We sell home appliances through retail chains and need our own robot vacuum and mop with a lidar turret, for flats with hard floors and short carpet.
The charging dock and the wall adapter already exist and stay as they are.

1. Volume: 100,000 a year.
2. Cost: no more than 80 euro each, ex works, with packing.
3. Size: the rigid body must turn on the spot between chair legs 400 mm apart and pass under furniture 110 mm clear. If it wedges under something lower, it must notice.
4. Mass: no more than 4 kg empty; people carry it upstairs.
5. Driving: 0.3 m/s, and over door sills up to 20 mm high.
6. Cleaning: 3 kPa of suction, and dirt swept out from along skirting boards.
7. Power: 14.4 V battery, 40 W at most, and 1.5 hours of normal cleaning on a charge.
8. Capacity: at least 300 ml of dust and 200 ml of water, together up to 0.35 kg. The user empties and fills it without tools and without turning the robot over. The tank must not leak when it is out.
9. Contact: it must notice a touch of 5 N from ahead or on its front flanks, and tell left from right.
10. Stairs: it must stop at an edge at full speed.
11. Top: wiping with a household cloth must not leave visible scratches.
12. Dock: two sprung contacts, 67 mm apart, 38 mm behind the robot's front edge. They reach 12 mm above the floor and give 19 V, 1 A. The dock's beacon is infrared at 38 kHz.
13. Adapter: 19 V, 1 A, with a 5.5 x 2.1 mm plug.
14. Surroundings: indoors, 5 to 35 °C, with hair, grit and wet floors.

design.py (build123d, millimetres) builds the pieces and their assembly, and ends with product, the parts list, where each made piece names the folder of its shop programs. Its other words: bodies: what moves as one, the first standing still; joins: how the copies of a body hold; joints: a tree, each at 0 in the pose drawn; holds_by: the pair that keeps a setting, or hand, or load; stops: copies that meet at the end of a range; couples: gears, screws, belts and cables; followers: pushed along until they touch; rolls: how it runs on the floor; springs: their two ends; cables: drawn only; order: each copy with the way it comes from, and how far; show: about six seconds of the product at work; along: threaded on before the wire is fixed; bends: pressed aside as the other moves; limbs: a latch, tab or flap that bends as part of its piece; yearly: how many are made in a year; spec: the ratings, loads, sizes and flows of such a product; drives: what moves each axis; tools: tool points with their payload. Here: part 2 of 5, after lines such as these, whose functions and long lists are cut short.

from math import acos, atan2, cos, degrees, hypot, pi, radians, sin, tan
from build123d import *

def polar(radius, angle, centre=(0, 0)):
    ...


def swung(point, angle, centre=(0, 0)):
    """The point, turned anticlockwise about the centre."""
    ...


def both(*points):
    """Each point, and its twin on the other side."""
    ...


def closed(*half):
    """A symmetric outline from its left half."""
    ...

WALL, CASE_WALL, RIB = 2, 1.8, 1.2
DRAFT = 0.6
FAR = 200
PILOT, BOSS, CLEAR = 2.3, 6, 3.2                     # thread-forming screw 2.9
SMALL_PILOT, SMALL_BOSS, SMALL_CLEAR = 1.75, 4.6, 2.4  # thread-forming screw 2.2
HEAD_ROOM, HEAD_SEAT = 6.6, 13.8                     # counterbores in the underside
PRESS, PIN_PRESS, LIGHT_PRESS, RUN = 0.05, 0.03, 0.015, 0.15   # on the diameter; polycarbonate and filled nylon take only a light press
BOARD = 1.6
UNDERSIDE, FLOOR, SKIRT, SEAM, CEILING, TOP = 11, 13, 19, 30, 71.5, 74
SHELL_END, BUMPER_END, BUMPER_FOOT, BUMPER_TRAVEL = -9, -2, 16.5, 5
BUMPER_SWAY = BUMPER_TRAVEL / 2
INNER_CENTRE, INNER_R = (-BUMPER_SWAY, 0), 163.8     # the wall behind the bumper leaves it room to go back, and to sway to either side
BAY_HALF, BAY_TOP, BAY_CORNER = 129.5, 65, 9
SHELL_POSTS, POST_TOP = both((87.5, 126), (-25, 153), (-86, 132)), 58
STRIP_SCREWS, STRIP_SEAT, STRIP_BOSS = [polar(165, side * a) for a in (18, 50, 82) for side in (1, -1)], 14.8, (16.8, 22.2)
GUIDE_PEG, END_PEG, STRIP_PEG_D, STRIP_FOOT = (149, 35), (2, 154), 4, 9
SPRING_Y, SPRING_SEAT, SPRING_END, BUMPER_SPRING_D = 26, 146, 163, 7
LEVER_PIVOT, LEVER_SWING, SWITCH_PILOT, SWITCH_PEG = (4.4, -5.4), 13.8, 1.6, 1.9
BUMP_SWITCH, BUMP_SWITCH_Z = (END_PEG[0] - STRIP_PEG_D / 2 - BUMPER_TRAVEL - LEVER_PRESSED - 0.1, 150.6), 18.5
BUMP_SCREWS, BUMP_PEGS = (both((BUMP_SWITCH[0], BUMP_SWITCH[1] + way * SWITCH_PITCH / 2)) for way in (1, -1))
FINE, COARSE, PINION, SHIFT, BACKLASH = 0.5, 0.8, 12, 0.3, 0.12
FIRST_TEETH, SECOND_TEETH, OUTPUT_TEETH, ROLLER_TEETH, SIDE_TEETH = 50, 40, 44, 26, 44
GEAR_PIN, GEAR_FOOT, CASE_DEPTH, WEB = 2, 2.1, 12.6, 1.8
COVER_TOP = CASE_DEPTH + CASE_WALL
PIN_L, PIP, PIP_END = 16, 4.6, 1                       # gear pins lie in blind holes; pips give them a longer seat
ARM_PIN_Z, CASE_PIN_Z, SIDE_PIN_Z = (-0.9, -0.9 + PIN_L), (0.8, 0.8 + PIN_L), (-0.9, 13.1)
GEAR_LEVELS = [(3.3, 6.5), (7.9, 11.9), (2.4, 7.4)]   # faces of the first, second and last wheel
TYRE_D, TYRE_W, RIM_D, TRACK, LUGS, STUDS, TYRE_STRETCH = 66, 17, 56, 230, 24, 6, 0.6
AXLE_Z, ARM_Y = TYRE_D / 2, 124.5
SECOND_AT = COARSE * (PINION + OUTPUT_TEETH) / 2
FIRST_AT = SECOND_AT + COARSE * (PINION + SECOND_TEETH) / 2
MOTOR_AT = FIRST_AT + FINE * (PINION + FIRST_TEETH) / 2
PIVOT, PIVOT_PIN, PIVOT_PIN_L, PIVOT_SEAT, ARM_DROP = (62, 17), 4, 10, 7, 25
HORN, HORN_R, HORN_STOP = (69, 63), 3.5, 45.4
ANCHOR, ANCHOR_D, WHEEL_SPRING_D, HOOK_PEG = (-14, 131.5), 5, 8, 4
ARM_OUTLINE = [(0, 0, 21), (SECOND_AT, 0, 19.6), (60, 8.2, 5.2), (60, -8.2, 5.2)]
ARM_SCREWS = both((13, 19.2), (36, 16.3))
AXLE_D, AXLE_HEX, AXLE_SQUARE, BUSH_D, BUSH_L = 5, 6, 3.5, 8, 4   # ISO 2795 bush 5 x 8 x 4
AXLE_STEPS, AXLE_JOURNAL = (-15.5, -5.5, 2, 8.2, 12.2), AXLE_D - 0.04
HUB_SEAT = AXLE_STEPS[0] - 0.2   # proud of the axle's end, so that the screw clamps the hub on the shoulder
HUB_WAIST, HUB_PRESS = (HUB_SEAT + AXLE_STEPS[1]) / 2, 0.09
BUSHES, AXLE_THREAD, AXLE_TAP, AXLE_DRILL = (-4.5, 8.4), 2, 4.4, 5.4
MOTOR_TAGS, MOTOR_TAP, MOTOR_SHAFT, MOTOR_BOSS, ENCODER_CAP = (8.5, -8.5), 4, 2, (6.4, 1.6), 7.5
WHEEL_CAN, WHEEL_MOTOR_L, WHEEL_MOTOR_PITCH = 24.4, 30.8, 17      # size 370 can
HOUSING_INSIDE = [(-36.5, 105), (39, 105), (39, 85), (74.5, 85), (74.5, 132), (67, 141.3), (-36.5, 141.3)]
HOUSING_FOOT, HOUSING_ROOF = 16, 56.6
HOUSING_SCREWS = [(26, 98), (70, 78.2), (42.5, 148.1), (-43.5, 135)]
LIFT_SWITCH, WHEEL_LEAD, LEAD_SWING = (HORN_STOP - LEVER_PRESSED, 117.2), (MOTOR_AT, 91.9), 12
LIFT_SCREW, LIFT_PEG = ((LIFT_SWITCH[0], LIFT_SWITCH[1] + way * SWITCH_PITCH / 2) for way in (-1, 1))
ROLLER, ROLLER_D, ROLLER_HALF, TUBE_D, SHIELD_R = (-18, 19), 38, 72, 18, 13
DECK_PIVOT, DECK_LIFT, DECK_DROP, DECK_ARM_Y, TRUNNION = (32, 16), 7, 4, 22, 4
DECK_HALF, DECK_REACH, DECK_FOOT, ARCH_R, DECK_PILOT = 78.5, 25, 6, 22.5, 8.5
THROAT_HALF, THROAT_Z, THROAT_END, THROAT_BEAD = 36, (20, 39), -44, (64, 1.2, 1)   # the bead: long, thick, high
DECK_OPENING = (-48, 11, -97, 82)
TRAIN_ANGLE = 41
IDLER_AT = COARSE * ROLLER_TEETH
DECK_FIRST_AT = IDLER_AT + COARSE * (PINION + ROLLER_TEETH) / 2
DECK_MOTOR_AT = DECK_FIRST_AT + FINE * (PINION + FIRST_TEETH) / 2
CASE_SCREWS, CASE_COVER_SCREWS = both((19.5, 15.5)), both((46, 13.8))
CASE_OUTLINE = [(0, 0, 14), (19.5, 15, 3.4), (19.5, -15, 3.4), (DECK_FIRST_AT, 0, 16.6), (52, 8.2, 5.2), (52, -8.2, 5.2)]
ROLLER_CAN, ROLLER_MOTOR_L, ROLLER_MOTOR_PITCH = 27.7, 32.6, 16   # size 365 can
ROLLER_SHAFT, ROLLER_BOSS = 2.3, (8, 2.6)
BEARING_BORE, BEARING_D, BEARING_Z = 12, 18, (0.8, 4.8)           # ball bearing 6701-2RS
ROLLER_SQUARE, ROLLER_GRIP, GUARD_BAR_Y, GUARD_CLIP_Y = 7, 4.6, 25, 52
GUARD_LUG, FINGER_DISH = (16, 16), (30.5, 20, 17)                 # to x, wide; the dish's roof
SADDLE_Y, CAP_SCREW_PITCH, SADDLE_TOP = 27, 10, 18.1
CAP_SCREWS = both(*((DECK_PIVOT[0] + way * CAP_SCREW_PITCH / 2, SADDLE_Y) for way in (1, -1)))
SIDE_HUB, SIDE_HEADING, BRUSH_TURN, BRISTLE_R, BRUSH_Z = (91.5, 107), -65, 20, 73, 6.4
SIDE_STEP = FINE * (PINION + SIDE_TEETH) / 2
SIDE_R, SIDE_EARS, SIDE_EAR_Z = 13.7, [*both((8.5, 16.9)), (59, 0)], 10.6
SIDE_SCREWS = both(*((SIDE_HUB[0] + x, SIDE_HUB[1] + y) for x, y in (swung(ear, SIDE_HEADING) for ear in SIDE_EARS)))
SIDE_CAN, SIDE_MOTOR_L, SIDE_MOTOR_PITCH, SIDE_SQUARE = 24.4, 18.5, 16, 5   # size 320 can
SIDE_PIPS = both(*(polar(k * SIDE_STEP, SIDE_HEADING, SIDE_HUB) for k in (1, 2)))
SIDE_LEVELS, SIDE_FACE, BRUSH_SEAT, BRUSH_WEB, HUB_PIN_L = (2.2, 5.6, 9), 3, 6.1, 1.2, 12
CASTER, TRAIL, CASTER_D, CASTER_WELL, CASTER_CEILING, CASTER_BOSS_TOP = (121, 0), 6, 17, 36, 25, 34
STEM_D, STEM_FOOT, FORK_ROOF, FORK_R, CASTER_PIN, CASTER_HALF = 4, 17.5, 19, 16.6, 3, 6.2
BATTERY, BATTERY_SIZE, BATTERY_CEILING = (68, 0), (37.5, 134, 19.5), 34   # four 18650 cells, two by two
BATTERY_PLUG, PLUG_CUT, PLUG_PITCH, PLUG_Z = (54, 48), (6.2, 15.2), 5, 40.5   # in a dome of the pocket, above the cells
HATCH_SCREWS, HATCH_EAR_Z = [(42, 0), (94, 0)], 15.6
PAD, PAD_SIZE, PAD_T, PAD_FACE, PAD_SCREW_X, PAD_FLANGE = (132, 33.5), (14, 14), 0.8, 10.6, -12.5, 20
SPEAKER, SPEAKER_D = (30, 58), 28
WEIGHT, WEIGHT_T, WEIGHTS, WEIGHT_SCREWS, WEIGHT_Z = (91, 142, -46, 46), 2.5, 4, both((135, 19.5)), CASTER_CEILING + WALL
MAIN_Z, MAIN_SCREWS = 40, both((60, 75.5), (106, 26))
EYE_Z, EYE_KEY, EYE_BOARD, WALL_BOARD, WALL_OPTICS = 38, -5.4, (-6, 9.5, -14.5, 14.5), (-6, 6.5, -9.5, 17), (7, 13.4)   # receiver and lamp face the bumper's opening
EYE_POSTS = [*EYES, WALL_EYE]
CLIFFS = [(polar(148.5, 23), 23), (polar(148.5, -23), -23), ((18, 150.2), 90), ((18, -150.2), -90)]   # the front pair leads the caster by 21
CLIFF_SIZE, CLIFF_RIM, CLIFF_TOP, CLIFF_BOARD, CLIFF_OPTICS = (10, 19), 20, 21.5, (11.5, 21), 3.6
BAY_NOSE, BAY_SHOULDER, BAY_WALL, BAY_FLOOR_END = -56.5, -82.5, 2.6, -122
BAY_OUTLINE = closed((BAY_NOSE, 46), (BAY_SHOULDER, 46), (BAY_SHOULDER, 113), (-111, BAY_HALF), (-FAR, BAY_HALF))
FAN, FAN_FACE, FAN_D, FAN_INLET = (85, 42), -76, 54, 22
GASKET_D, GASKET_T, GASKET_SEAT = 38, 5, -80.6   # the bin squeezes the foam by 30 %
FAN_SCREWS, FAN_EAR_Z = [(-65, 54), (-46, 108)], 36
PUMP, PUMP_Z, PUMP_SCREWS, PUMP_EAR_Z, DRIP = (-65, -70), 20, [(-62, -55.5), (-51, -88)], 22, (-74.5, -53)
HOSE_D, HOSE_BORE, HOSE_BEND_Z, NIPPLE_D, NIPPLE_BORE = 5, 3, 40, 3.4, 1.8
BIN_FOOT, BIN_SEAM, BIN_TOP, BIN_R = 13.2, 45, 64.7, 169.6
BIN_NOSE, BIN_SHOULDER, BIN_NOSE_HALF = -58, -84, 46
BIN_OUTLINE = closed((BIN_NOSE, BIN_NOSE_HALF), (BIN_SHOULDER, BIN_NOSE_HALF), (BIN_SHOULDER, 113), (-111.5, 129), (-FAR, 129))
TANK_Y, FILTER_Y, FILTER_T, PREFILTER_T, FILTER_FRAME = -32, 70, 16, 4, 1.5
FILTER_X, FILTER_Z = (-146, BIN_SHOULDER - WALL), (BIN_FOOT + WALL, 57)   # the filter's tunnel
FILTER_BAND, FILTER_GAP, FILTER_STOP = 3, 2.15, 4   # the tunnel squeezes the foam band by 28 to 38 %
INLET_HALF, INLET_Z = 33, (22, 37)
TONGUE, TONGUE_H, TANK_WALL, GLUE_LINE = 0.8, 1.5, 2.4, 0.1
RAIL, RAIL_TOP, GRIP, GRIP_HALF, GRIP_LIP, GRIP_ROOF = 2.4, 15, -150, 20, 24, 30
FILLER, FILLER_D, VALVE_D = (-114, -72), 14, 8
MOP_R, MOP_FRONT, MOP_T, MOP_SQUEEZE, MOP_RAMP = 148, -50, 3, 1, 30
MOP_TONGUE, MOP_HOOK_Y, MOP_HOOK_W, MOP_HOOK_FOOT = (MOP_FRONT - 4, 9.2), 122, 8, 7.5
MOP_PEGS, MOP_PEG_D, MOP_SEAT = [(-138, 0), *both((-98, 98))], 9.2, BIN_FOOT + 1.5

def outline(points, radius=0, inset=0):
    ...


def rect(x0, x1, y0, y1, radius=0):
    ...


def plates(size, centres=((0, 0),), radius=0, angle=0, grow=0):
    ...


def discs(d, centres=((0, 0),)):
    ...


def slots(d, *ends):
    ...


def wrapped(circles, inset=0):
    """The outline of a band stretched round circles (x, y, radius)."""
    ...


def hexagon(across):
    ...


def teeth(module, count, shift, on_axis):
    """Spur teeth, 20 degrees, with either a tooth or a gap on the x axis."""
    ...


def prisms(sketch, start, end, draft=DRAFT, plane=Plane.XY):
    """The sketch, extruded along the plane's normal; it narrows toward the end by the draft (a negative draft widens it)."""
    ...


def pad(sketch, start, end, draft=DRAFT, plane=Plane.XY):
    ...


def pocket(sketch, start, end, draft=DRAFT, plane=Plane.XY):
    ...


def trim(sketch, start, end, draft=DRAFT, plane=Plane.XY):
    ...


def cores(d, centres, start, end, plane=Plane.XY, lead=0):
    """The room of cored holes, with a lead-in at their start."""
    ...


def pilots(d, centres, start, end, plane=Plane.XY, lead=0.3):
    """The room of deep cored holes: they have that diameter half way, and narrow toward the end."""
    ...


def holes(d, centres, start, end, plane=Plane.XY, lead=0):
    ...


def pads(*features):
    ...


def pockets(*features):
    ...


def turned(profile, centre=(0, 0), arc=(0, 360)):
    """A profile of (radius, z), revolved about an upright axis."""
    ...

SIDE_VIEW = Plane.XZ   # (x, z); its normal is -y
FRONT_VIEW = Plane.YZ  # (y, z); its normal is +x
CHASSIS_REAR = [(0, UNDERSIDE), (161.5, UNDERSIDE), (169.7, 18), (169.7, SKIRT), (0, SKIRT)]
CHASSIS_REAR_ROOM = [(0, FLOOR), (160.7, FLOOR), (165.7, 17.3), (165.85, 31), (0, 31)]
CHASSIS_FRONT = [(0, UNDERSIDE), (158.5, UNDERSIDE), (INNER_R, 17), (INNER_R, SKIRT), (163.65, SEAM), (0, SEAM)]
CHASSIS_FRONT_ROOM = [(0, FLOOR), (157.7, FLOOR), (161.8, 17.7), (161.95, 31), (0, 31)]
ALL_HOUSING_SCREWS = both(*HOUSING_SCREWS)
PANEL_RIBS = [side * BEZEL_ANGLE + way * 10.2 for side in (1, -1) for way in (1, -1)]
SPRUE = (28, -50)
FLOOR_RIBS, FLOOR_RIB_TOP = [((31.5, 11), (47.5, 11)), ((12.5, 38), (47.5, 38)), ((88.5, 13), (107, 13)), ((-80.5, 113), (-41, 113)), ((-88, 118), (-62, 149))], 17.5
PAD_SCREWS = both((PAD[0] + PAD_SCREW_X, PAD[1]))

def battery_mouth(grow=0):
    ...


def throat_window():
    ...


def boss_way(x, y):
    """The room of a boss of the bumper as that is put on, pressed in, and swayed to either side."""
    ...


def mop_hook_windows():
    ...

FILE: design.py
def make_chassis():
    eye_posts, eye_keys = [centre for centre, _ in EYE_POSTS], [polar(EYE_KEY, angle, centre) for centre, angle in EYE_POSTS]
    tall_posts = [(MAIN_SCREWS, MAIN_Z), (eye_posts, EYE_Z), (FAN_SCREWS, FAN_EAR_Z)]
    short_posts = [(SIDE_SCREWS, FLOOR + SIDE_EAR_Z), (PUMP_SCREWS, PUMP_EAR_Z), (PAD_SCREWS, PAD_FLANGE - PAD_T), (WEIGHT_SCREWS, WEIGHT_Z)]
    (dish_end, dish_wide, dish_roof), lip = FINGER_DISH, MOP_TONGUE[1] - RUN
    pack_ribs = [(BATTERY[0] + way * (BATTERY_SIZE[0] / 2 + 1.2), side * 28) for way in (1, -1) for side in (1, -1)] + both((BATTERY[0], BATTERY_SIZE[1] / 2 + 1.2))
    with BuildPart() as chassis:
        # The pan, with a lip that locates the shell
        add(turned(CHASSIS_REAR))
        trim(rect(-FAR, SHELL_END + 0.5, -FAR, FAR), SKIRT, 0)
        add([turned([(165, SKIRT), (167.7, SKIRT), (167.6, 22), (165, 22)], arc=arc) for arc in ((94.5, 105.5), (-105.5, -94.5))])
        with BuildPart():
            add(turned(CHASSIS_FRONT, INNER_CENTRE))
            trim(rect(SHELL_END + 0.1, FAR, -FAR, FAR), 0, 80)
        with BuildPart(mode=Mode.SUBTRACT):
            add(turned(CHASSIS_REAR_ROOM))
            trim(rect(-FAR, SHELL_END - 1.5, -FAR, FAR), 31, FLOOR)
        with BuildPart(mode=Mode.SUBTRACT):
            add(turned(CHASSIS_FRONT_ROOM, INNER_CENTRE))
            trim(rect(SHELL_END - 2 * WALL, FAR, -FAR, FAR), 0, 80, 0)
        # Bay of the bin, with the ports for dirt, air and water
        with BuildPart():
            pad(outline(BAY_OUTLINE, inset=-BAY_WALL), FLOOR - 1, BAY_TOP + 1)
            add(turned([(0, FLOOR - 1), (161.5, FLOOR - 1), (167.5, 18), (167, BAY_TOP + 1), (0, BAY_TOP + 1)]), mode=Mode.INTERSECT)
        pockets(prisms(outline(BAY_OUTLINE), FLOOR, 70, -DRAFT),
                prisms(rect(-FAR, BAY_FLOOR_END, -BAY_HALF, BAY_HALF), 0, FLOOR, 0),
                prisms(slots(MOP_PEG_D + 1.2, *(((BAY_FLOOR_END - 5, y), (x + 0.5, y)) for x, y in MOP_PEGS[1:])), UNDERSIDE, FLOOR, 0),
                prisms(throat_window(), BAY_NOSE - 1, BAY_NOSE + 4, 0, FRONT_VIEW),
                prisms(wrapped([(*FAN, GASKET_D / 2 + 0.5), (FAN[0], 80, GASKET_D / 2 + 1.2)]), BAY_SHOULDER - 1, BAY_SHOULDER + 4, 0, FRONT_VIEW),
                prisms(plates((8, 5), [(BAY_SHOULDER + 1, PUMP[1])]), PUMP_Z - 2.5, 70, -DRAFT))
        # The rail that leads the bin, and two hooks that hold the mop's nose up, each under a window for the mould
        hook = outline([(MOP_FRONT - 3.4, lip), (MOP_FRONT - 3.4, MOP_HOOK_FOOT), (MOP_FRONT + 1, MOP_HOOK_FOOT), (MOP_FRONT + 7, UNDERSIDE), (MOP_FRONT + 0.4, UNDERSIDE), (MOP_FRONT + 0.4, lip)])
        pads(prisms(slots(RAIL, ((BAY_FLOOR_END + 2, 0), (BAY_NOSE + 1, 0))), FLOOR, RAIL_TOP, 0),
             *(prisms(hook, y - MOP_HOOK_W / 2, y + MOP_HOOK_W / 2, 0, SIDE_VIEW) for y in (MOP_HOOK_Y, -MOP_HOOK_Y)))
        pocket(mop_hook_windows(), UNDERSIDE, FLOOR, 0)
        # The sprue lands on a dimple as low as the hooks; its flanks slide over a sill
        add(turned([(0, MOP_HOOK_FOOT), (3.5, MOP_HOOK_FOOT), (9.5, UNDERSIDE), (0, UNDERSIDE)], SPRUE))
        add(turned([(0, MOP_HOOK_FOOT + WALL), (3, MOP_HOOK_FOOT + WALL), (9, FLOOR), (0, FLOOR)], SPRUE), mode=Mode.SUBTRACT)
        # Battery pocket and caster well, open below
        pads(prisms(battery_mouth(WALL), FLOOR, HATCH_EAR_Z + WALL),
             prisms(plates(BATTERY_SIZE, [BATTERY], 2 + WALL, grow=1 + WALL), FLOOR, BATTERY_CEILING + WALL),
             prisms(slots(BOSS - 1.6, HATCH_SCREWS), FLOOR, 22), prisms(discs(BOSS, HATCH_SCREWS), FLOOR, 24),
             prisms(discs(CASTER_WELL + 2 * WALL, [CASTER]), FLOOR, CASTER_CEILING + WALL),
             prisms(discs(8, [CASTER]), CASTER_CEILING + WALL, CASTER_BOSS_TOP),
             prisms(plates(PLUG_CUT, [BATTERY_PLUG], 2.5, grow=1.5 + WALL), BATTERY_CEILING + WALL, PLUG_Z + WALL))
        pockets(prisms(battery_mouth(), UNDERSIDE, HATCH_EAR_Z),
                prisms(plates(BATTERY_SIZE, [BATTERY], 2, grow=1), UNDERSIDE, BATTERY_CEILING),
                pilots(PILOT, HATCH_SCREWS, HATCH_EAR_Z, 24),
                prisms(plates(PLUG_CUT, [BATTERY_PLUG], 0.5, grow=1.5), BATTERY_CEILING, PLUG_Z), prisms(plates(PLUG_CUT, [BATTERY_PLUG]), PLUG_Z, PLUG_Z + WALL, 0),
                prisms(discs(CASTER_WELL, [CASTER]), UNDERSIDE, CASTER_CEILING),
                cores(STEM_D + RUN, [CASTER], CASTER_CEILING, CASTER_BOSS_TOP, lead=0.4))
        pad(discs(2.2, pack_ribs), BATTERY_CEILING + 1, HATCH_EAR_Z + 1)   # they lead the pack onto its plug
        # Rim and saddles of the brush deck, and a dish for the finger that lifts its guard; openings and sunk screw seats of the wheel modules
        pads(prisms(rect(*(v + way * WALL for v, way in zip(DECK_OPENING, (-1, 1, -1, 1))), 4), FLOOR, DECK_PIVOT[1] - TRUNNION / 2, 0),
             prisms(rect(DECK_OPENING[1], dish_end + WALL, -dish_wide / 2 - WALL, dish_wide / 2 + WALL), FLOOR, dish_roof + WALL),
             prisms(plates((CAP_SCREW_PITCH, 4), both((DECK_PIVOT[0], SADDLE_Y))), FLOOR, SADDLE_TOP),
             prisms(discs(SMALL_BOSS + 0.4, CAP_SCREWS), FLOOR, SADDLE_TOP),
             prisms(discs(HEAD_ROOM + 2.8, ALL_HOUSING_SCREWS), FLOOR, HOUSING_FOOT))
        pockets(prisms(rect(*DECK_OPENING, 2), UNDERSIDE, FLOOR + 1, 0), prisms(rect(0, dish_end, -dish_wide / 2, dish_wide / 2, 3), UNDERSIDE, dish_roof),
                *(prisms(slots(TRUNNION + 0.2, (DECK_PIVOT, (DECK_PIVOT[0], 22))), y - 5, y + 5, 0, SIDE_VIEW) for y in (SADDLE_Y, -SADDLE_Y)),
                cores(SMALL_PILOT, CAP_SCREWS, SADDLE_TOP, FLOOR - 0.6, lead=0.3),
                *(prisms(outline([(x, side * y) for x, y in HOUSING_INSIDE], 1), UNDERSIDE, FLOOR, 0) for side in (1, -1)),
                prisms(discs(HEAD_ROOM, ALL_HOUSING_SCREWS), UNDERSIDE, HEAD_SEAT), cores(CLEAR, ALL_HOUSING_SCREWS, HEAD_SEAT, HOUSING_FOOT))
        pads(*(prisms(slots(RIB + 0.2, ((x0, side * y0), (x1, side * y1))), FLOOR, FLOOR_RIB_TOP) for (x0, y0), (x1, y1) in FLOOR_RIBS for side in (1, -1)))
        # Posts, the tall ones cored from below; keys of the eye boards; pockets of the cliff sensors; ribs behind the side panels; speaker seat; drip nipple over the mop
        pads(prisms(discs(10.4, SHELL_POSTS), FLOOR, POST_TOP),
             *(prisms(discs(BOSS + 0.4, centres), FLOOR, top) for centres, top in tall_posts),
             *(prisms(discs(BOSS, centres), FLOOR, top) for centres, top in short_posts),
             prisms(slots(2.4, *zip(eye_posts, eye_keys)), FLOOR, EYE_Z), prisms(discs(1.8, eye_keys), EYE_Z, EYE_Z + BOARD, 0),
             *(prisms(plates(CLIFF_SIZE, [centre], 2.5, angle, 1.5), FLOOR, CLIFF_RIM) for centre, angle in CLIFFS),
             *(prisms(plates((5, WALL), [polar(163.2, angle)], angle=angle), FLOOR, 34) for angle in PANEL_RIBS),
             prisms(discs(SPEAKER_D + 3, [SPEAKER]), FLOOR, FLOOR + 3), prisms(discs(NIPPLE_D + 0.4, [DRIP]), FLOOR, FLOOR + 6, 2))
        pockets(prisms(discs(HEAD_ROOM + 0.6, SHELL_POSTS), UNDERSIDE, POST_TOP - WALL), cores(CLEAR, SHELL_POSTS, POST_TOP - WALL, POST_TOP),
                *(pilots(PILOT, centres, top, top - 10) + prisms(discs(3.4, centres), UNDERSIDE, top - 12) for centres, top in tall_posts),
                *(pilots(PILOT, centres, top, FLOOR - 0.8) for centres, top in short_posts),
                *(prisms(plates(CLIFF_SIZE, [centre], 1, angle), CLIFF_RIM, UNDERSIDE) for centre, angle in CLIFFS),
                cores(SPEAKER_D + RUN, [SPEAKER], FLOOR + 3, FLOOR, lead=0.3),
                cores(2.8, [SPEAKER] + [polar(4.6 * ring, 60 * k / ring, SPEAKER) for ring in (1, 2) for k in range(6 * ring)], FLOOR, UNDERSIDE),
                cores(1.6, [DRIP], FLOOR + 6, UNDERSIDE), cores(12, both(SIDE_HUB), FLOOR, UNDERSIDE), cores(PIP + 0.4, SIDE_PIPS, FLOOR, UNDERSIDE),
                prisms(plates(PAD_SIZE, both(PAD), 0.5, grow=0.3), UNDERSIDE, FLOOR, 0))
        # For the bumper: spring cradles, switch posts, notches, and the slots that limit its travel
        pads(prisms(plates((10.4, BUMPER_SPRING_D + 3.6), both((SPRING_SEAT + 3.2, SPRING_Y))), FLOOR, SEAM + 4),
             prisms(slots(3, *zip(BUMP_SCREWS, BUMP_PEGS)), FLOOR, BUMP_SWITCH_Z), prisms(discs(SMALL_BOSS, BUMP_SCREWS), FLOOR, BUMP_SWITCH_Z),
             prisms(discs(SWITCH_PEG, BUMP_PEGS), BUMP_SWITCH_Z, BUMP_SWITCH_Z + 3, 0))
        pockets(pilots(SWITCH_PILOT, BUMP_SCREWS, BUMP_SWITCH_Z, BUMP_SWITCH_Z - 6),
                prisms(plates((20, BUMPER_SPRING_D + 0.3), both((SPRING_SEAT + 10, SPRING_Y))), SEAM - 3.7, 40, -DRAFT),
                prisms(plates((6, BUMPER_SPRING_D), both((SPRING_SEAT + 3.2, SPRING_Y))), SEAM - 3.7, FLOOR),
                *(prisms(boss_way(*boss), UNDERSIDE, 40, -DRAFT) for boss in STRIP_SCREWS),
                # The left front slot guides the bumper, and the right one leaves room for shrinkage; the windows at its ends let it sway
                *(prisms(plates((STRIP_PEG_D + BUMPER_TRAVEL + 0.1, STRIP_PEG_D + play), [(x - BUMPER_TRAVEL / 2, y)], 1.5), UNDERSIDE, FLOOR + 2, 0)
                  for (x, y), play in zip(both(GUIDE_PEG, END_PEG), (0.6, 1.6, 2 * BUMPER_SWAY + 0.6, 2 * BUMPER_SWAY + 0.6))))
    return chassis.part


def pinion_teeth(module):
    return teeth(module, PINION, SHIFT, True)


def wheel_teeth(module, count):
    return teeth(module, count, -SHIFT, False)


def make_motor_pinion(shaft=MOTOR_SHAFT):
    with BuildPart() as gear:
        pad(pinion_teeth(FINE), 0, 4, 0)
        holes(shaft - PRESS, [(0, 0)], 0, 4, lead=0.25)
    return gear.part


def make_roller_pinion():
    return make_motor_pinion(ROLLER_SHAFT)


def make_first_gear():
    low, high = GEAR_LEVELS[0]
    with BuildPart() as gear:
        pad(wheel_teeth(FINE, FIRST_TEETH), low, high, 0)
        pad(pinion_teeth(COARSE), high, CASE_DEPTH - 0.3, 0)
        pocket(discs(20), low, high - WEB, 3)
        pad(discs(6), high - WEB, GEAR_FOOT, 0)
        holes(GEAR_PIN + 0.1, [(0, 0)], GEAR_FOOT, CASE_DEPTH, lead=0.3)
    return gear.part


def make_second_gear():
    low, high = GEAR_LEVELS[1]
    with BuildPart() as gear:
        pad(wheel_teeth(COARSE, SECOND_TEETH), low, high, 0)
        pad(pinion_teeth(COARSE), GEAR_FOOT, low, 0)
        pocket(discs(26), high, low + WEB, 3)
        pad(discs(5.6), low + WEB, CASE_DEPTH - 0.3, 0)
        holes(GEAR_PIN + 0.1, [(0, 0)], GEAR_FOOT, CASE_DEPTH, lead=0.3)
    return gear.part


def make_output_gear():
    (low, high), (_, _, foot, top, _) = GEAR_LEVELS[2], AXLE_STEPS
    with BuildPart() as gear:
        pad(wheel_teeth(COARSE, OUTPUT_TEETH), low, high, 0)
        pockets(prisms(discs(28.5), high, high - 1.4, 3), prisms(discs(28.5), low, low + 1.4, 3))
        pad(discs(10.4), foot, top, 0)
        pocket(hexagon(AXLE_HEX - PRESS), foot, top, 0)
    return gear.part


def make_idler_gear():
    low, high = GEAR_LEVELS[1]
    with BuildPart() as gear:
        pad(wheel_teeth(COARSE, ROLLER_TEETH), low, high, 0)
        pocket(discs(14.6), high, low + WEB, 3)
        pads(prisms(discs(4), low, GEAR_FOOT, 0), prisms(discs(5.6), low + WEB, CASE_DEPTH - 0.3, 0))
        holes(GEAR_PIN + 0.1, [(0, 0)], GEAR_FOOT, CASE_DEPTH, lead=0.3)
    return gear.part


def make_socket_gear():
    """The last gear of the roller's train; its hub runs in a sealed ball bearing, and takes the roller's square end."""
    (low, high), journal, shoulder = GEAR_LEVELS[1], (BEARING_BORE + PIN_PRESS) / 2, BEARING_Z[1]
    with BuildPart() as gear:
        pad(teeth(COARSE, ROLLER_TEETH, SHIFT, True), low, high, 0)
        pocket(discs(15.4), high, low + WEB, 3)
        add(turned([(0, 0.1), (journal - 0.3, 0.1), (journal, 0.4), (journal, shoulder), (6.8, shoulder), (6.8, low), (3.1, low), (3.1, CASE_DEPTH - 0.3), (0, CASE_DEPTH - 0.3)]))
        pocket(plates((ROLLER_SQUARE + 0.4,) * 2, radius=0.6), 0.1, low, 0)
        holes(GEAR_PIN + 0.1, [(0, 0)], CASE_DEPTH - 0.3, low, lead=0.3)
    return gear.part


def make_side_gear():
    low = SIDE_LEVELS[1] - SIDE_LEVELS[0]
    high = low + SIDE_FACE
    with BuildPart() as gear:
        pad(wheel_teeth(FINE, SIDE_TEETH), low, high, 0)
        pad(pinion_teeth(FINE), 0, low, 0)
        pocket(discs(17), high, low + WEB, 3)
        pad(discs(5.6), low + WEB, high, 0)
        holes(GEAR_PIN + 0.1, [(0, 0)], high, 0, lead=0.3)
    return gear.part


def make_side_output_gear():
    low, high, journal, tip = SIDE_LEVELS[0], SIDE_LEVELS[0] + SIDE_FACE, -4.1, BRUSH_SEAT - FLOOR
    pin_end = SIDE_PIN_Z[1] - HUB_PIN_L - 0.3
    with BuildPart() as gear:
        pad(wheel_teeth(FINE, SIDE_TEETH), low, high, 0)
        pocket(discs(17), high, low + WEB, 3)
        pads(prisms(discs(5.6), low + WEB, high, 0), prisms(discs(8), low, journal, 0))
        pad(plates((SIDE_SQUARE,) * 2, radius=0.5), journal, tip, 0)
        chamfer(gear.faces().sort_by(Axis.Z)[0].edges(), 0.3)
        pockets(cores(GEAR_PIN + 0.1, [(0, 0)], high, pin_end, lead=0.3), pilots(SMALL_PILOT, [(0, 0)], tip, pin_end))
    return gear.part


# ======================================================================== Wheel modules
def in_arm(point):
    return point[0], point[1] - AXLE_Z


ARM_PINS = [(SECOND_AT, 0), (FIRST_AT, 0)]
SLEEVE = (HOUSING_INSIDE[2][1] + 0.3 - ARM_Y, HOUSING_INSIDE[-1][1] - 0.3 - ARM_Y)
HORN_EDGE = [in_arm(swung((HORN_STOP, z), -ARM_DROP, PIVOT)) for z in (39, 61.5)]   # upright when the wheel has dropped


def motor_holes(at, pitch):
    return both((at, pitch / 2))


def make_right_wheel_arm():
    """Gear case, motor seat, pivot sleeve and spring horn of the right wheel."""
    motor, pivot, horn = (MOTOR_AT, 0), in_arm(PIVOT), in_arm(HORN)
    cup = WHEEL_CAN + 2 * WALL
    with BuildPart() as arm:
        pad(wrapped(ARM_OUTLINE), 0, CASE_DEPTH)
        pads(prisms(discs(cup, [motor]), 0, -18), prisms(discs(cup, [motor]), 0, CASE_WALL, 0), prisms(discs(BUSH_D + 3.2), 0, BUSHES[0]),
             prisms(discs(8.2, [pivot]), 0, SLEEVE[0]), prisms(discs(8.2, [pivot]), 0, SLEEVE[1]), prisms(discs(PIP, ARM_PINS), 0, ARM_PIN_Z[0] - PIP_END))
        pads(prisms(outline([*HORN_EDGE, (horn[0] + HORN_R - 0.2, horn[1]), (69, 6)]), 0, 2.6, 0), prisms(discs(2 * HORN_R, [horn]), 0, 2.6, 0),
             prisms(discs(HOOK_PEG, [horn]), 2.6, 10.5))
        pocket(wrapped(ARM_OUTLINE, CASE_WALL), CASE_WALL, CASE_DEPTH + 0.1, -DRAFT)
        pad(discs(SMALL_BOSS, ARM_SCREWS), 0, CASE_DEPTH)
        pockets(prisms(discs(WHEEL_CAN + 0.2, [motor]), 0, -45, -DRAFT), cores(6.6, [motor], 0, CASE_WALL),
                cores(2.7, motor_holes(MOTOR_AT, WHEEL_MOTOR_PITCH), 0, CASE_WALL),
                cores(GEAR_PIN - LIGHT_PRESS, ARM_PINS, CASE_WALL, ARM_PIN_Z[0], lead=0.2), pilots(SMALL_PILOT, ARM_SCREWS, CASE_DEPTH, 1.5),
                pilots(BUSH_D - PRESS, [(0, 0)], BUSHES[0], BUSHES[0] + BUSH_L), cores(AXLE_D + 0.8, [(0, 0)], BUSHES[0], CASE_WALL),
                *(cores(PIVOT_PIN - LIGHT_PRESS, [pivot], end, end + way * PIVOT_SEAT, lead=0.3) + pilots(3, [pivot], end + way * PIVOT_SEAT, 0, lead=0) for end, way in zip(SLEEVE, (1, -1))))
    return arm.part


def make_left_wheel_arm():
    right = make_right_wheel_arm()
    with BuildPart() as arm:
        add(right)
        mirror(about=Plane.XY, mode=Mode.REPLACE)
    return arm.part


def make_arm_cover():
    with BuildPart() as cover:
        pads(prisms(wrapped(ARM_OUTLINE, 0.1), CASE_DEPTH, COVER_TOP, 0), prisms(discs(SMALL_BOSS, ARM_SCREWS), CASE_DEPTH, COVER_TOP, 0),
             prisms(discs(BUSH_D + 2.6), CASE_DEPTH, BUSHES[1]), prisms(discs(PIP, ARM_PINS), COVER_TOP, ARM_PIN_Z[1] + PIP_END))
        pockets(cores(8.8, both(in_arm(PIVOT)), CASE_DEPTH, COVER_TOP), cores(SMALL_CLEAR, ARM_SCREWS, CASE_DEPTH, COVER_TOP),
                cores(GEAR_PIN + PRESS, ARM_PINS, CASE_DEPTH, ARM_PIN_Z[1] + 0.1, lead=0.3),
                pilots(BUSH_D - PRESS, [(0, 0)], BUSHES[1], BUSHES[1] + BUSH_L))
    return cover.part


def make_axle():
    end, square, foot, top, tip = AXLE_STEPS
    with BuildPart() as axle:
        pad(discs(AXLE_JOURNAL), square, tip, 0)
        chamfer(axle.edges().sort_by(Axis.Z)[-1], 0.3)
        pads(prisms(plates((AXLE_SQUARE,) * 2), end, square, 0), prisms(hexagon(AXLE_HEX), foot, top, 0))
        pockets(cores(AXLE_THREAD, [(0, 0)], end, end + AXLE_TAP), cores(0.8 * AXLE_THREAD, [(0, 0)], end, end + AXLE_DRILL))
    return axle.part


WHEEL_MIDDLE = TRACK / 2 - ARM_Y
WHEEL_FACE = WHEEL_MIDDLE - TYRE_W / 2


def tyre_studs(crest):
    """Studs round the rim's middle key the tyre against turning and against walking off."""
    return [prisms(plates((2.4, 4), [polar(crest - 1.2, angle)], angle=angle), WHEEL_MIDDLE - 1.5, WHEEL_MIDDLE + 1.5, 0) for angle in range(0, 360, 360 // STUDS)]


def make_wheel_hub():
    back, nose = WHEEL_FACE + TYRE_W, BUSHES[0] - 0.3
    with BuildPart() as hub:
        pads(*(prisms(discs(RIM_D), WHEEL_MIDDLE, end, 1) for end in (WHEEL_FACE, back)))
        chamfer(hub.edges().sort_by(Axis.Z)[-1], 0.5)
        pads(*tyre_studs(RIM_D / 2 + 1))
        pocket(discs(RIM_D - 2 * WALL - 0.6), WHEEL_FACE + WALL, back, -1)
        pads(prisms(discs(9.4), WHEEL_FACE + WALL, nose), *(prisms(plates((RIM_D - 2.4, RIB + 0.1), angle=a), WHEEL_FACE + WALL, nose - 2) for a in (0, 60, 120)))
        # It is pressed onto the square; the seat is cored from both ends, and tightest half way
        pockets(prisms(discs(5.6), WHEEL_FACE, HUB_SEAT), *(prisms(plates((AXLE_SQUARE - HUB_PRESS,) * 2), HUB_WAIST, end, -DRAFT) for end in (AXLE_STEPS[1], HUB_SEAT)),
                cores(AXLE_D + 0.1, [(0, 0)], nose, AXLE_STEPS[1], lead=0.4))
    return hub.part


def make_tyre():
    """Two rows of lugs, half a pitch apart."""
    pitch, root = 360 / LUGS, TYRE_D / 2 - 1.8
    with BuildPart() as tyre:
        add(turned([(RIM_D / 2 - TYRE_STRETCH, WHEEL_FACE), (TYRE_D / 2 - 1, WHEEL_FACE), (TYRE_D / 2, WHEEL_FACE + 1.5), (TYRE_D / 2, WHEEL_FACE + TYRE_W - 1.5),
                    (TYRE_D / 2 - 1, WHEEL_FACE + TYRE_W), (RIM_D / 2 - TYRE_STRETCH, WHEEL_FACE + TYRE_W)]))
        for way, phase in ((1, 0.25), (-1, 0.75)):
            pockets(*(prisms(plates((4, 3), [polar(root + 2, (k + phase) * pitch)], angle=(k + phase) * pitch), WHEEL_MIDDLE, WHEEL_MIDDLE + way * TYRE_W, 0) for k in range(LUGS)))
        pockets(*tyre_studs(RIM_D / 2 + 1.1 - TYRE_STRETCH))
    return tyre.part


def make_left_wheel_housing():
    """The left wheel's housing: pivot, both stops, spring anchor, seat of the lift switch, and a fence that keeps the leads off the spring."""
    roof, lane = HOUSING_ROOF - WALL, (HOUSING_INSIDE[0][1], TRACK / 2 + TYRE_W / 2 + 1.5)
    walls = [*((x, HOUSING_INSIDE[k][1] + out) for (x, _), k, out in zip(HOUSING_SCREWS, (0, 2, -1), (-1, -1, 1))), (HOUSING_INSIDE[0][0] - 1, HOUSING_SCREWS[-1][1])]
    lead_slot = slots(5, ((WHEEL_LEAD[0] + 1.5, WHEEL_LEAD[1]), (WHEEL_LEAD[0] - LEAD_SWING, WHEEL_LEAD[1])))
    with BuildPart() as housing:
        pad(outline(HOUSING_INSIDE, 2.5, -WALL), HOUSING_FOOT, HOUSING_ROOF)
        pad(outline(HOUSING_INSIDE, 2.5, -WALL), HOUSING_FOOT, FLOOR, 0)
        with BuildPart():
            pad(rect(-40, 40, lane[0] - WALL, lane[1] + WALL), HOUSING_FOOT, CEILING)
            trim(discs(TYRE_D + 4 + 2 * WALL, [(0, AXLE_Z)]), -FAR, 0, 0, SIDE_VIEW)
            trim(rect(-40, 40, 0, FAR), roof, CEILING, 0)
        pads(prisms(discs(BOSS, HOUSING_SCREWS), HOUSING_FOOT, HOUSING_FOOT + 9), prisms(slots(2.4, *zip(HOUSING_SCREWS, walls)), HOUSING_FOOT, HOUSING_FOOT + 8),
             prisms(discs(ANCHOR_D + 0.1, [ANCHOR]), HOUSING_ROOF, CEILING - 0.6), prisms(discs(SWITCH_PEG, [LIFT_PEG]), HOUSING_ROOF, HOUSING_ROOF + 3, 0),
             prisms(plates((56, RIB + 0.2), [(38, ANCHOR[1] + 6.4)]), HOUSING_ROOF, 66))
        pockets(prisms(outline(HOUSING_INSIDE, 1), HOUSING_FOOT, roof), prisms(outline(HOUSING_INSIDE, 1), HOUSING_FOOT, FLOOR, 0))
        with BuildPart(mode=Mode.SUBTRACT):
            pad(rect(-40, 40, *lane), HOUSING_FOOT, 70)
            trim(discs(TYRE_D + 4, [(0, AXLE_Z)]), -FAR, 0, 0, SIDE_VIEW)
            trim(rect(-40, 40, 0, FAR), roof - 1, 70, 0)
        pad(discs(SMALL_BOSS, [LIFT_SCREW]), roof, roof - 3)
        pockets(pilots(SWITCH_PILOT, [LIFT_SCREW], HOUSING_ROOF, roof - 3),
                prisms(rect(HORN_STOP, 73, ARM_Y - 0.7, ARM_Y + 3.3), roof, HOUSING_ROOF, 0), prisms(plates((HOOK_PEG + 2, 9.4), [(HORN[0] - 0.4, ANCHOR[1] - 0.6)]), roof, HOUSING_ROOF, 0),
                prisms(lead_slot, roof, HOUSING_ROOF, 0), pilots(PILOT, HOUSING_SCREWS, HOUSING_FOOT, HOUSING_FOOT + 9),
                cores(PIVOT_PIN + RUN, [PIVOT], -70, -150, SIDE_VIEW), [turned([(157.5, FLOOR), (163.5, FLOOR), (163.5, 19.9)], INNER_CENTRE)])
    return housing.part


def make_right_wheel_housing():
    left = make_left_wheel_housing()
    with BuildPart() as housing:
        add(left)
        mirror(about=Plane.XZ, mode=Mode.REPLACE)
    return housing.part


# ======================================================================== Caster; its origin lies on the floor under the stem
def make_caster_fork():
    cheek, slot = CASTER_HALF + 0.3, (-TRAIL - CASTER_D / 2 - 6, -TRAIL + CASTER_D / 2 + 1.5)
    with BuildPart() as fork:
        with BuildSketch(Plane.XZ):
            with BuildLine():
                Polyline((16.5, 17), (FORK_R, FORK_ROOF), (0, FORK_ROOF), (0, 5), (10.5, 5))
                ThreePointArc((10.5, 5), (14.8, 10.3), (16.5, 17))
            make_face()
        revolve(axis=Axis.Z)
        add(turned([(0, 7), (9.6, 7), (13.1, 11.4), (14.6, 17), (14.7, FORK_ROOF), (0, FORK_ROOF)]), mode=Mode.SUBTRACT)
        with BuildPart():
            pad(rect(slot[0], slot[1] + WALL, -cheek - WALL, cheek + WALL), 5, FORK_ROOF + WALL)
            add(turned([(0, 5), (10, 5), (14, 10.3), (15.8, 17), (15.7, 22), (0, 22)]), mode=Mode.INTERSECT)
        pad(discs(8), FORK_ROOF + WALL, CASTER_CEILING - 0.1)
        pocket(rect(*slot, -cheek, cheek), 4, FORK_ROOF)
        holes(STEM_D - 2 * PRESS, [(0, 0)], FORK_ROOF, CASTER_CEILING, lead=0.3)
        holes(CASTER_PIN - PRESS, [(-TRAIL, CASTER_D / 2)], -20, 20, SIDE_VIEW)
    return fork.part


def make_caster_roller():
    with BuildPart() as roller:
        with BuildSketch(Plane.XZ):
            with BuildLine():
                Polyline((7, 6), (5.6, 6), (5.4, 1), (3.2, 1), (3, CASTER_HALF), (1.64, CASTER_HALF), (1.57, 0), (1.64, -CASTER_HALF), (3, -CASTER_HALF), (3.2, -1), (5.4, -1), (5.6, -6), (7, -6))
                ThreePointArc((7, -6), (CASTER_D / 2, 0), (7, 6))
            make_face()
        revolve(axis=Axis.Z)
    return roller.part


STEM_CLIP, STEM_GROOVE = 3.2, (CASTER_BOSS_TOP + 0.1, CASTER_BOSS_TOP + 0.75)   # for a clip DIN 6799 3.2
STEM_HEAD, STEM_TOP = 6.8, STEM_GROOVE[1] + 1.6


def make_caster_stem():
    r, head, (low, high) = (STEM_D - PRESS) / 2, STEM_HEAD / 2, STEM_GROOVE
    with BuildPart() as stem:
        add(turned([(0, STEM_FOOT), (head - 0.3, STEM_FOOT), (head, STEM_FOOT + 0.3), (head, FORK_ROOF), (r, FORK_ROOF), (r, low), (STEM_CLIP / 2, low), (STEM_CLIP / 2, high),
                    (r, high), (r, STEM_TOP - 0.3), (r - 0.3, STEM_TOP), (0, STEM_TOP)]))
    return stem.part


# ======================================================================== Brush deck
TRAIN = Plane((ROLLER[0], -DECK_HALF, ROLLER[1]), x_dir=(cos(radians(TRAIN_ANGLE)), 0, sin(radians(TRAIN_ANGLE))), z_dir=(0, -1, 0))

DECK_BOSSES = [tuple(a + b for a, b in zip(ROLLER, swung(screw, TRAIN_ANGLE))) for screw in CASE_SCREWS]
SHOULDER = DECK_PIVOT[1]


def arch(radius, foot):
    """The roller's chamber, seen from the side."""
    with BuildSketch() as sketch:
        with BuildLine():
            rim = [polar(radius, a, ROLLER) for a in (3, 90, 177)]
            spread = (rim[0][1] - foot) * tan(radians(3))
            ThreePointArc(*rim)
            Polyline(rim[2], (rim[2][0] - spread, foot), (rim[0][0] + spread, foot), rim[0])
        make_face()
    return sketch.sketch


def deck_room():
    with BuildPart() as room:
        pad(arch(ARCH_R - WALL, DECK_FOOT), -FAR, FAR, 0, SIDE_VIEW)
        pad(plates((2 * (DECK_REACH - WALL), 2 * FAR), [(ROLLER[0], 0)]), DECK_FOOT, SHOULDER - WALL)
        trim(plates((FAR, 2 * (DECK_HALF - WALL)), [(ROLLER[0], 0)]), DECK_FOOT, 50)
    return room.part


def make_brush_deck():
    room, plan = deck_room(), plates((2 * DECK_REACH, 2 * DECK_HALF), [(ROLLER[0], 0)])
    (bead_l, bead_t, bead_h), arm_end, arm_y, rim = THROAT_BEAD, DECK_PIVOT[0] + 2.5, DECK_ARM_Y + 0.8, SHOULDER - TRUNNION / 2
    belly = outline([(6, SHOULDER), *(swung((x, rim), -DECK_DROP, DECK_PIVOT) for x in (6, DECK_PIVOT[0] - 4)), (arm_end, rim - 0.2), (arm_end, SHOULDER)])
    with BuildPart() as deck:
        pad(arch(ARCH_R, SHOULDER), -FAR, FAR, 0, SIDE_VIEW)
        trim(plan, SHOULDER, 50)
        pad(plan, SHOULDER, DECK_FOOT)
        # Throat with the bead that holds the bellows; pivot arms, whose undersides land on the chassis when the deck has dropped; trunnions; bosses for the gear case
        pad(rect(-THROAT_HALF, THROAT_HALF, *THROAT_Z, 3), THROAT_END, ROLLER[0] - 8, -DRAFT, FRONT_VIEW)
        pad(plates((bead_t, bead_l), [(THROAT_END + bead_t / 2, 0)]), THROAT_Z[1] - 0.5, THROAT_Z[1] + bead_h, 0)
        pads(prisms(plates((arm_end, 3), both((arm_end / 2, arm_y))), SHOULDER, SHOULDER + 5),
             *(prisms(belly, y - 1.5, y + 1.5, 0, SIDE_VIEW) for y in (arm_y, -arm_y)),
             *(prisms(discs(TRUNNION, [DECK_PIVOT]), side * DECK_ARM_Y, side * (SADDLE_Y + 3), 0, SIDE_VIEW) for side in (1, -1)))
        for x, z in DECK_BOSSES:
            pads(prisms(discs(BOSS, [(x, z)]), DECK_HALF, DECK_HALF - 10, 0, SIDE_VIEW),
                 prisms(rect(x - BOSS / 2, x + BOSS / 2, max(z - 7, SHOULDER), z), DECK_HALF, DECK_HALF - 10, 0, SIDE_VIEW))
        add(room, mode=Mode.SUBTRACT)
        pockets(prisms(rect(WALL - THROAT_HALF, THROAT_HALF - WALL, THROAT_Z[0] + WALL, THROAT_Z[1] - WALL, 1), THROAT_END, ROLLER[0], DRAFT, FRONT_VIEW),
                cores(PILOT, DECK_BOSSES, DECK_HALF, DECK_HALF - DECK_PILOT, SIDE_VIEW, 0.3),
                prisms(plates((12, 8), both((ROLLER[0], DECK_HALF - 1))), DECK_FOOT, ROLLER[1] + 6))
    return deck.part


def make_pivot_cap():
    ends = [(way * CAP_SCREW_PITCH / 2, 0) for way in (1, -1)]
    with BuildPart() as cap:
        pad(slots(SMALL_BOSS, ends), 0, WALL, 0)
        holes(SMALL_CLEAR, ends, 0, WALL)
    return cap.part


CASE_PINS = [(IDLER_AT, 0), (DECK_FIRST_AT, 0)]


def make_roller_gear_case():
    motor = (DECK_MOTOR_AT, 0)
    with BuildPart() as case:
        pads(prisms(wrapped(CASE_OUTLINE), 0, CASE_DEPTH), prisms(discs(24, [motor]), 0, CASE_WALL, 0))
        pocket(wrapped(CASE_OUTLINE, CASE_WALL), CASE_WALL, CASE_DEPTH + 0.1, -DRAFT)
        pads(prisms(discs(BOSS + 0.2, CASE_SCREWS), 0, CASE_DEPTH), prisms(discs(SMALL_BOSS, CASE_COVER_SCREWS), 0, CASE_DEPTH),
             prisms(discs(BEARING_D + 3.2), CASE_WALL, BEARING_Z[1], 0))
        pockets(cores(BEARING_D - PRESS, [(0, 0)], BEARING_Z[1], BEARING_Z[0], lead=0.3), cores(BEARING_D - 1.6, [(0, 0)], 0, BEARING_Z[0]), cores(ROLLER_BOSS[0] + 0.2, [motor], 0, CASE_WALL),
                cores(2.7, motor_holes(DECK_MOTOR_AT, ROLLER_MOTOR_PITCH), 0, CASE_WALL), cores(GEAR_PIN + PRESS, CASE_PINS, CASE_WALL, CASE_PIN_Z[0] - 0.1, lead=0.2),
                pilots(CLEAR, CASE_SCREWS, CASE_DEPTH, 0), pilots(SMALL_PILOT, CASE_COVER_SCREWS, CASE_DEPTH, 1.5))
    return case.part


def make_roller_gear_cover():
    pins = [(0, 0), *CASE_PINS]
    with BuildPart() as cover:
        pads(prisms(wrapped(CASE_OUTLINE, 0.1), CASE_DEPTH, COVER_TOP, 0), prisms(discs(BOSS + 0.2, CASE_SCREWS), CASE_DEPTH, COVER_TOP, 0),
             prisms(discs(SMALL_BOSS, CASE_COVER_SCREWS), CASE_DEPTH, COVER_TOP, 0), prisms(discs(PIP, pins), COVER_TOP, CASE_PIN_Z[1] + PIP_END))
        pockets(cores(CLEAR, CASE_SCREWS, CASE_DEPTH, COVER_TOP), cores(SMALL_CLEAR, CASE_COVER_SCREWS, CASE_DEPTH, COVER_TOP),
                cores(GEAR_PIN - PIN_PRESS, pins, CASE_DEPTH, CASE_PIN_Z[1], lead=0.2))
    return cover.part


def make_roller_tube():
    with BuildPart() as tube:
        pad(discs(TUBE_D), -ROLLER_HALF, ROLLER_HALF, 0)
        holes(TUBE_D - 2 * WALL, [(0, 0)], -ROLLER_HALF, ROLLER_HALF)
    return tube.part


def roller_cap_section():
    """Plug and hair shield, from the tube's end."""
    plug = (TUBE_D - 2 * WALL - RUN) / 2   # solvent cemented
    return [(0, 0), (plug - 1.8, 0), (plug - 1.6, -7), (plug - 0.4, -7), (plug - 0.035, -6.5), (plug + 0.035, 0), (SHIELD_R, 0), (SHIELD_R, WALL), (0, WALL)]


def make_drive_cap():
    """The square stands 4.5 deep in its socket; its tip tapers, so that the roller tilts out once the guard is off."""
    square, knee = plates((ROLLER_SQUARE,) * 2, radius=0.7), DECK_HALF - ROLLER_HALF + ROLLER_GRIP
    with BuildPart() as cap:
        add(turned(roller_cap_section()))
        pads(prisms(square, knee, WALL, -DRAFT), prisms(square, knee, knee + 2.3, 12))
        pocket(discs(3.4), 0, knee)
    return cap.part


def make_idle_cap():
    with BuildPart() as cap:
        add(turned(roller_cap_section()))
        pad(discs(6.4), 0, -5)
        holes(3 - PIN_PRESS, [(0, 0)], WALL, -5, lead=0.3)
    return cap.part


def make_roller_block():
    """Bearing of the roller's idle end; it slides up a slot of the deck, and the guard keeps it there."""
    foot = DECK_FOOT - ROLLER[1]
    with BuildPart() as block:
        pad(outline([(-5.85, foot), (5.85, foot), (5.65, 5.9), (-5.65, 5.9)]), 1.5, 4.2, 0)
        pad(rect(-8, 8, foot, 8, 1), 0, 1.5, 0)
        pocket(rect(-4, 4, foot + 1.8, -3.4, 1), 4.2, 1.5)
        holes(3 + RUN, [(0, 0)], 0, 4.2, lead=0.3)
    return block.part


GUARD_CLIPS = [(ROLLER[0] + way * (DECK_REACH + 0.9), side * GUARD_CLIP_Y, way) for way in (1, -1) for side in (1, -1)]
GUARD_MOUTH, LIP_T, LIP_H, CLIP_WINDOW, CLIP_WINDOW_AT, CLIP_NOSE = 15.5, 1.5, 3, (1.7, 12.4), 1.4, SHOULDER + 0.7


def make_roller_guard():
    """The deck's weight lies on the roller's bristles, which bend until the rubber lip behind them slides on the floor."""
    x, foot, reach, (lug_end, lug_wide), key = ROLLER[0], DECK_FOOT - WALL, DECK_REACH + 1.6, GUARD_LUG, DECK_HALF + 1
    with BuildPart() as guard:
        pad(plates((2 * reach, 2 * DECK_HALF - 0.4), [(x, 0)], 2), foot, DECK_FOOT, 0)
        pads(prisms(rect(x, lug_end, -lug_wide / 2, lug_wide / 2, 3), foot, DECK_FOOT, 0), prisms(rect(x - 8, x + 8, 0, key + 1.8, 1.5), foot, DECK_FOOT, 0))
        chamfer(guard.faces().sort_by(Axis.Z)[0].edges(), 1)
        # A finger hooks under the lug in front. The key at the idle end would stand on the gear case if the guard were turned round
        pad(rect(x - 6, x + 6, key, key + 1.8), DECK_FOOT, FLOOR)
        pocket(plates((2 * GUARD_MOUTH, 2 * ROLLER_HALF + 5), [(x, 0)], 2), foot, DECK_FOOT, 0)
        pads(prisms(plates((2 * GUARD_MOUTH + 2, 1.6), both((x, GUARD_BAR_Y))), foot, DECK_FOOT, 0),
             prisms(plates((RIB + 0.3, 2 * ROLLER_HALF), [(x - GUARD_MOUTH - LIP_T - 1.25, 0)]), foot, foot - 2, 0),
             prisms(plates((RIB + 0.3, 2 * DECK_HALF - 2 * WALL - 0.4), [(x + way * (DECK_REACH - WALL - 1), 0) for way in (1, -1)]), DECK_FOOT, DECK_FOOT + 2.5, 0))
        # Two square hooks behind and two clips in front lie over the deck's shoulder, each above a window for the mould; the clips' 45 degree backs let go at a pull on the lug
        for at, y, way in GUARD_CLIPS:
            back = [(-1.5, CLIP_NOSE), (-0.7, CLIP_NOSE - 0.8)] if way > 0 else [(-1.5, SHOULDER + 0.1), (-0.7, SHOULDER + 0.1)]
            section = [(-0.55, DECK_FOOT), (0.7, DECK_FOOT), (0.55, SHOULDER + 3), (-0.3, SHOULDER + 3), (-1.5, SHOULDER + 1), *back]
            with BuildPart():
                pad(outline([(at + way * u, z) for u, z in section]), -y - 7, -y + 7, 0, SIDE_VIEW)
                trim(plates((10, 12), [(at, y)]), DECK_FOOT, 20)
            pocket(plates(CLIP_WINDOW, [(at - way * CLIP_WINDOW_AT, y)]), foot, DECK_FOOT, 0)
    return guard.part


def make_guard_lip():
    with BuildPart() as lip:
        pad(plates((2 * ROLLER_HALF, LIP_H)), 0, LIP_T, 0)
    return lip.part


def make_bellows():
    """A lip on the bin, a neck in the bay's wall, two folds for the deck's float, and a sleeve that hooks over the bead of its throat; z runs along the robot's x."""
    def section(grow):
        return rect(-THROAT_HALF - grow, THROAT_HALF + grow, THROAT_Z[0] - grow, THROAT_Z[1] + grow, 3 + grow).face()
    fold, wall, neck, (bead_l, bead_t, bead_h) = 4, 1.1, BAY_NOSE + BAY_WALL + 0.2, THROAT_BEAD
    step = (THROAT_END - 0.2 - neck) / 4
    lip = Location((0, BIN_SEAM, BIN_NOSE - 0.4), (DRAFT, 0, 0)) * Pos(0, -BIN_SEAM)   # leans as the bin's wall does; suction draws it tight
    stations = [(BAY_NOSE - 0.1, 0), *((neck + k * step, k % 2 * fold) for k in range(4)), (THROAT_END - 0.2, -0.3), (THROAT_END + 3, -0.3)]   # x, inside
    folds = [(lip, 2.4), *((Pos(0, 0, x), grow) for x, grow in stations)]
    with BuildPart() as bellows:
        loft([place * section(grow + wall) for place, grow in folds], ruled=True)
        pad(rect(-bead_l / 2 - wall, bead_l / 2 + wall, THROAT_Z[1], THROAT_Z[1] + bead_h + wall), THROAT_END - 1.5, THROAT_END + 3, 0)
        loft([place * section(grow) for place, grow in folds], ruled=True, mode=Mode.SUBTRACT)
        pocket(rect(-bead_l / 2, bead_l / 2, THROAT_Z[1] - 1, THROAT_Z[1] + bead_h), THROAT_END - 1.5 / 2, THROAT_END + bead_t, 0)
    return bellows.part


# ======================================================================== Side brushes
SIDE_AXES = [(k * SIDE_STEP, 0) for k in range(4)]
SIDE_OUTLINE = [(*SIDE_AXES[0], SIDE_R), (*SIDE_AXES[-1], SIDE_R)]


def side_ears():
    return slots(BOSS + 0.6, *((ear, (min(ear[0], SIDE_AXES[-1][0] + 9), ear[1] / 2)) for ear in SIDE_EARS))


def make_side_gear_case():
    with BuildPart() as case:
        pads(prisms(wrapped(SIDE_OUTLINE), CASE_DEPTH, 0), prisms(side_ears(), SIDE_EAR_Z, CASE_DEPTH, 0), prisms(discs(11.7), 0, UNDERSIDE - FLOOR, 0),
             prisms(discs(PIP, SIDE_AXES[1:3]), 0, UNDERSIDE - FLOOR, 0))
        pocket(wrapped(SIDE_OUTLINE, CASE_WALL - 0.1), CASE_DEPTH, CASE_WALL)
        pads(prisms(discs(4.2, SIDE_AXES[1:2]), CASE_WALL, SIDE_LEVELS[0] - 0.1, 0), prisms(discs(4.6, SIDE_AXES[2:3]), CASE_WALL, SIDE_LEVELS[1] - 0.1),
             prisms(discs(11), CASE_WALL, SIDE_LEVELS[0] - 0.1, 0))
        pockets(pilots(8 + RUN, [(0, 0)], SIDE_LEVELS[0] - 0.1, UNDERSIDE - FLOOR), cores(GEAR_PIN - PIN_PRESS, SIDE_AXES[1:3], CASE_DEPTH, SIDE_PIN_Z[0]),
                cores(CLEAR, SIDE_EARS, SIDE_EAR_Z, CASE_DEPTH))
    return case.part


def make_side_gear_lid():
    with BuildPart() as lid:
        pads(prisms(wrapped(SIDE_OUTLINE), CASE_DEPTH, COVER_TOP, 0), prisms(side_ears(), CASE_DEPTH, COVER_TOP, 0),
             *(prisms(discs(4.6, [axis]), CASE_DEPTH, level + SIDE_FACE + 0.2) for axis, level in zip(SIDE_AXES, SIDE_LEVELS)))
        pockets(cores(GEAR_PIN - PIN_PRESS, SIDE_AXES[:1], 0, SIDE_PIN_Z[1]), cores(GEAR_PIN + PRESS, SIDE_AXES[1:3], 0, SIDE_PIN_Z[1] + 0.1),
                cores(6.6, SIDE_AXES[3:], CASE_DEPTH, COVER_TOP),
                cores(2.2, motor_holes(SIDE_AXES[3][0], SIDE_MOTOR_PITCH), CASE_DEPTH, COVER_TOP), cores(CLEAR, SIDE_EARS, CASE_DEPTH, COVER_TOP))
    return lid.part


BRUSH_ARMS, BRUSH_ARM_R, TUFT_D, TUFT_BORE, TUFT_SEAT, BRUSH_FOOT = (0, 120, 240), 24, 2.6, 2.7, 12, 3
BRUSH_R, BRUSH_DROOP, BRUSH_TOP = 10.5, 8, 8.8   # a straight tuft would end 2.4 below the floor
BRUSH_CENTRE_Z = BRUSH_Z + BRUSH_R * tan(radians(BRUSH_DROOP))


def along_arm(angle):
    """A plane whose normal runs out and down along an arm of the brush."""
    return Plane((0, 0, BRUSH_CENTRE_Z), x_dir=(*polar(1, angle + 90), 0), z_dir=(*polar(1, angle), -tan(radians(BRUSH_DROOP))))


def side_brush_blank():
    """The square takes the torque; the screw only keeps the brush up. The arms droop, and so press the tufts on the floor."""
    with BuildPart() as brush:
        add(turned([(0, BRUSH_FOOT), (4, BRUSH_FOOT), (4.6, 5.9), (BRUSH_R - 0.5, BRUSH_Z - 0.7), (BRUSH_R, BRUSH_Z), (BRUSH_R - 0.5, BRUSH_Z + 0.9), (4.9, 8), (4.7, BRUSH_TOP), (0, BRUSH_TOP)]))
        pads(*(prisms(discs(4.4), 2, BRUSH_ARM_R + 1, 0, along_arm(a)) for a in BRUSH_ARMS))
        trim(discs(2 * BRUSH_ARM_R), 0, BRUSH_TOP, 0)
        pockets(prisms(plates((SIDE_SQUARE + RUN,) * 2, radius=0.5), BRUSH_TOP, BRUSH_SEAT, 0), cores(SMALL_CLEAR, [(0, 0)], BRUSH_SEAT, BRUSH_FOOT),
                cores(4.6, [(0, 0)], BRUSH_FOOT, BRUSH_SEAT - BRUSH_WEB))
    return brush.part


def make_side_brush():
    blank = side_brush_blank()
    with BuildPart() as brush:
        add(blank)
        pockets(*(cores(TUFT_BORE, [(0, 0)], BRUSH_ARM_R + 1, TUFT_SEAT, along_arm(a)) for a in BRUSH_ARMS))
    return brush.part


def make_felt_washer():
    with BuildPart() as washer:
        pad(discs(15), 0, 2, 0)
        holes(8.2, [(0, 0)], 0, 2)
    return washer.part


# ======================================================================== Bin: dust in the middle, water on the right, filter and clean air on the left
def bin_plan(inset=0):
    with BuildSketch() as sketch:
        add(outline(BIN_OUTLINE, inset=inset))
        Circle(BIN_R - inset, mode=Mode.INTERSECT)
        fillet([v for v in sketch.vertices() if v.X > BIN_NOSE - 5], 3 - min(inset, 2))
    return sketch.sketch


def inlet():
    return rect(-INLET_HALF, INLET_HALF, *INLET_Z, 2)


def filter_outlet():
    return rect(FILTER_X[0] + FILTER_STOP, FILTER_X[1] - FILTER_STOP, FILTER_Y - 1, FILTER_Y + 4)


def plug_recess(d):
    return slots(d, (FILLER, (FILLER[0] - 7, FILLER[1])))


def tank_wall(thick):
    """The wall between water and dust, in plan."""
    corner, half = BIN_SHOULDER - WALL + TANK_WALL / 2, thick / 2
    return outline([(-FAR, TANK_Y + half), (corner + half, TANK_Y + half), (corner + half, -BIN_NOSE_HALF - 1), (corner - half, -BIN_NOSE_HALF - 1),
                    (corner - half, TANK_Y - half), (-FAR, TANK_Y - half)])


def bin_dividers(end):
    """The tank's wall, and the walls behind and beside the filter, from the seam to that height."""
    with BuildPart() as walls:
        pads(prisms(tank_wall(TANK_WALL), BIN_SEAM, end, -DRAFT),
             prisms(rect(-FAR, BIN_SHOULDER - WALL / 2, FILTER_Y + 0.3, FILTER_Y + 1.9), BIN_SEAM, end, -DRAFT),
             prisms(rect(FILTER_X[0] - 1.6, FILTER_X[0], FILTER_Y - FILTER_T, FILTER_Y + 1), BIN_SEAM, end, -DRAFT))
        trim(bin_plan(1.2), BIN_SEAM, end)
    return walls.part


def rail_groove(grow=0):
    """A funnel at the bin's nose leads the chassis's rail into it."""
    return outline(closed((BIN_NOSE + 2, 13.5), (BIN_NOSE - 14, RAIL / 2 + RUN), (BAY_FLOOR_END - 2, RAIL / 2 + RUN)), inset=-grow)
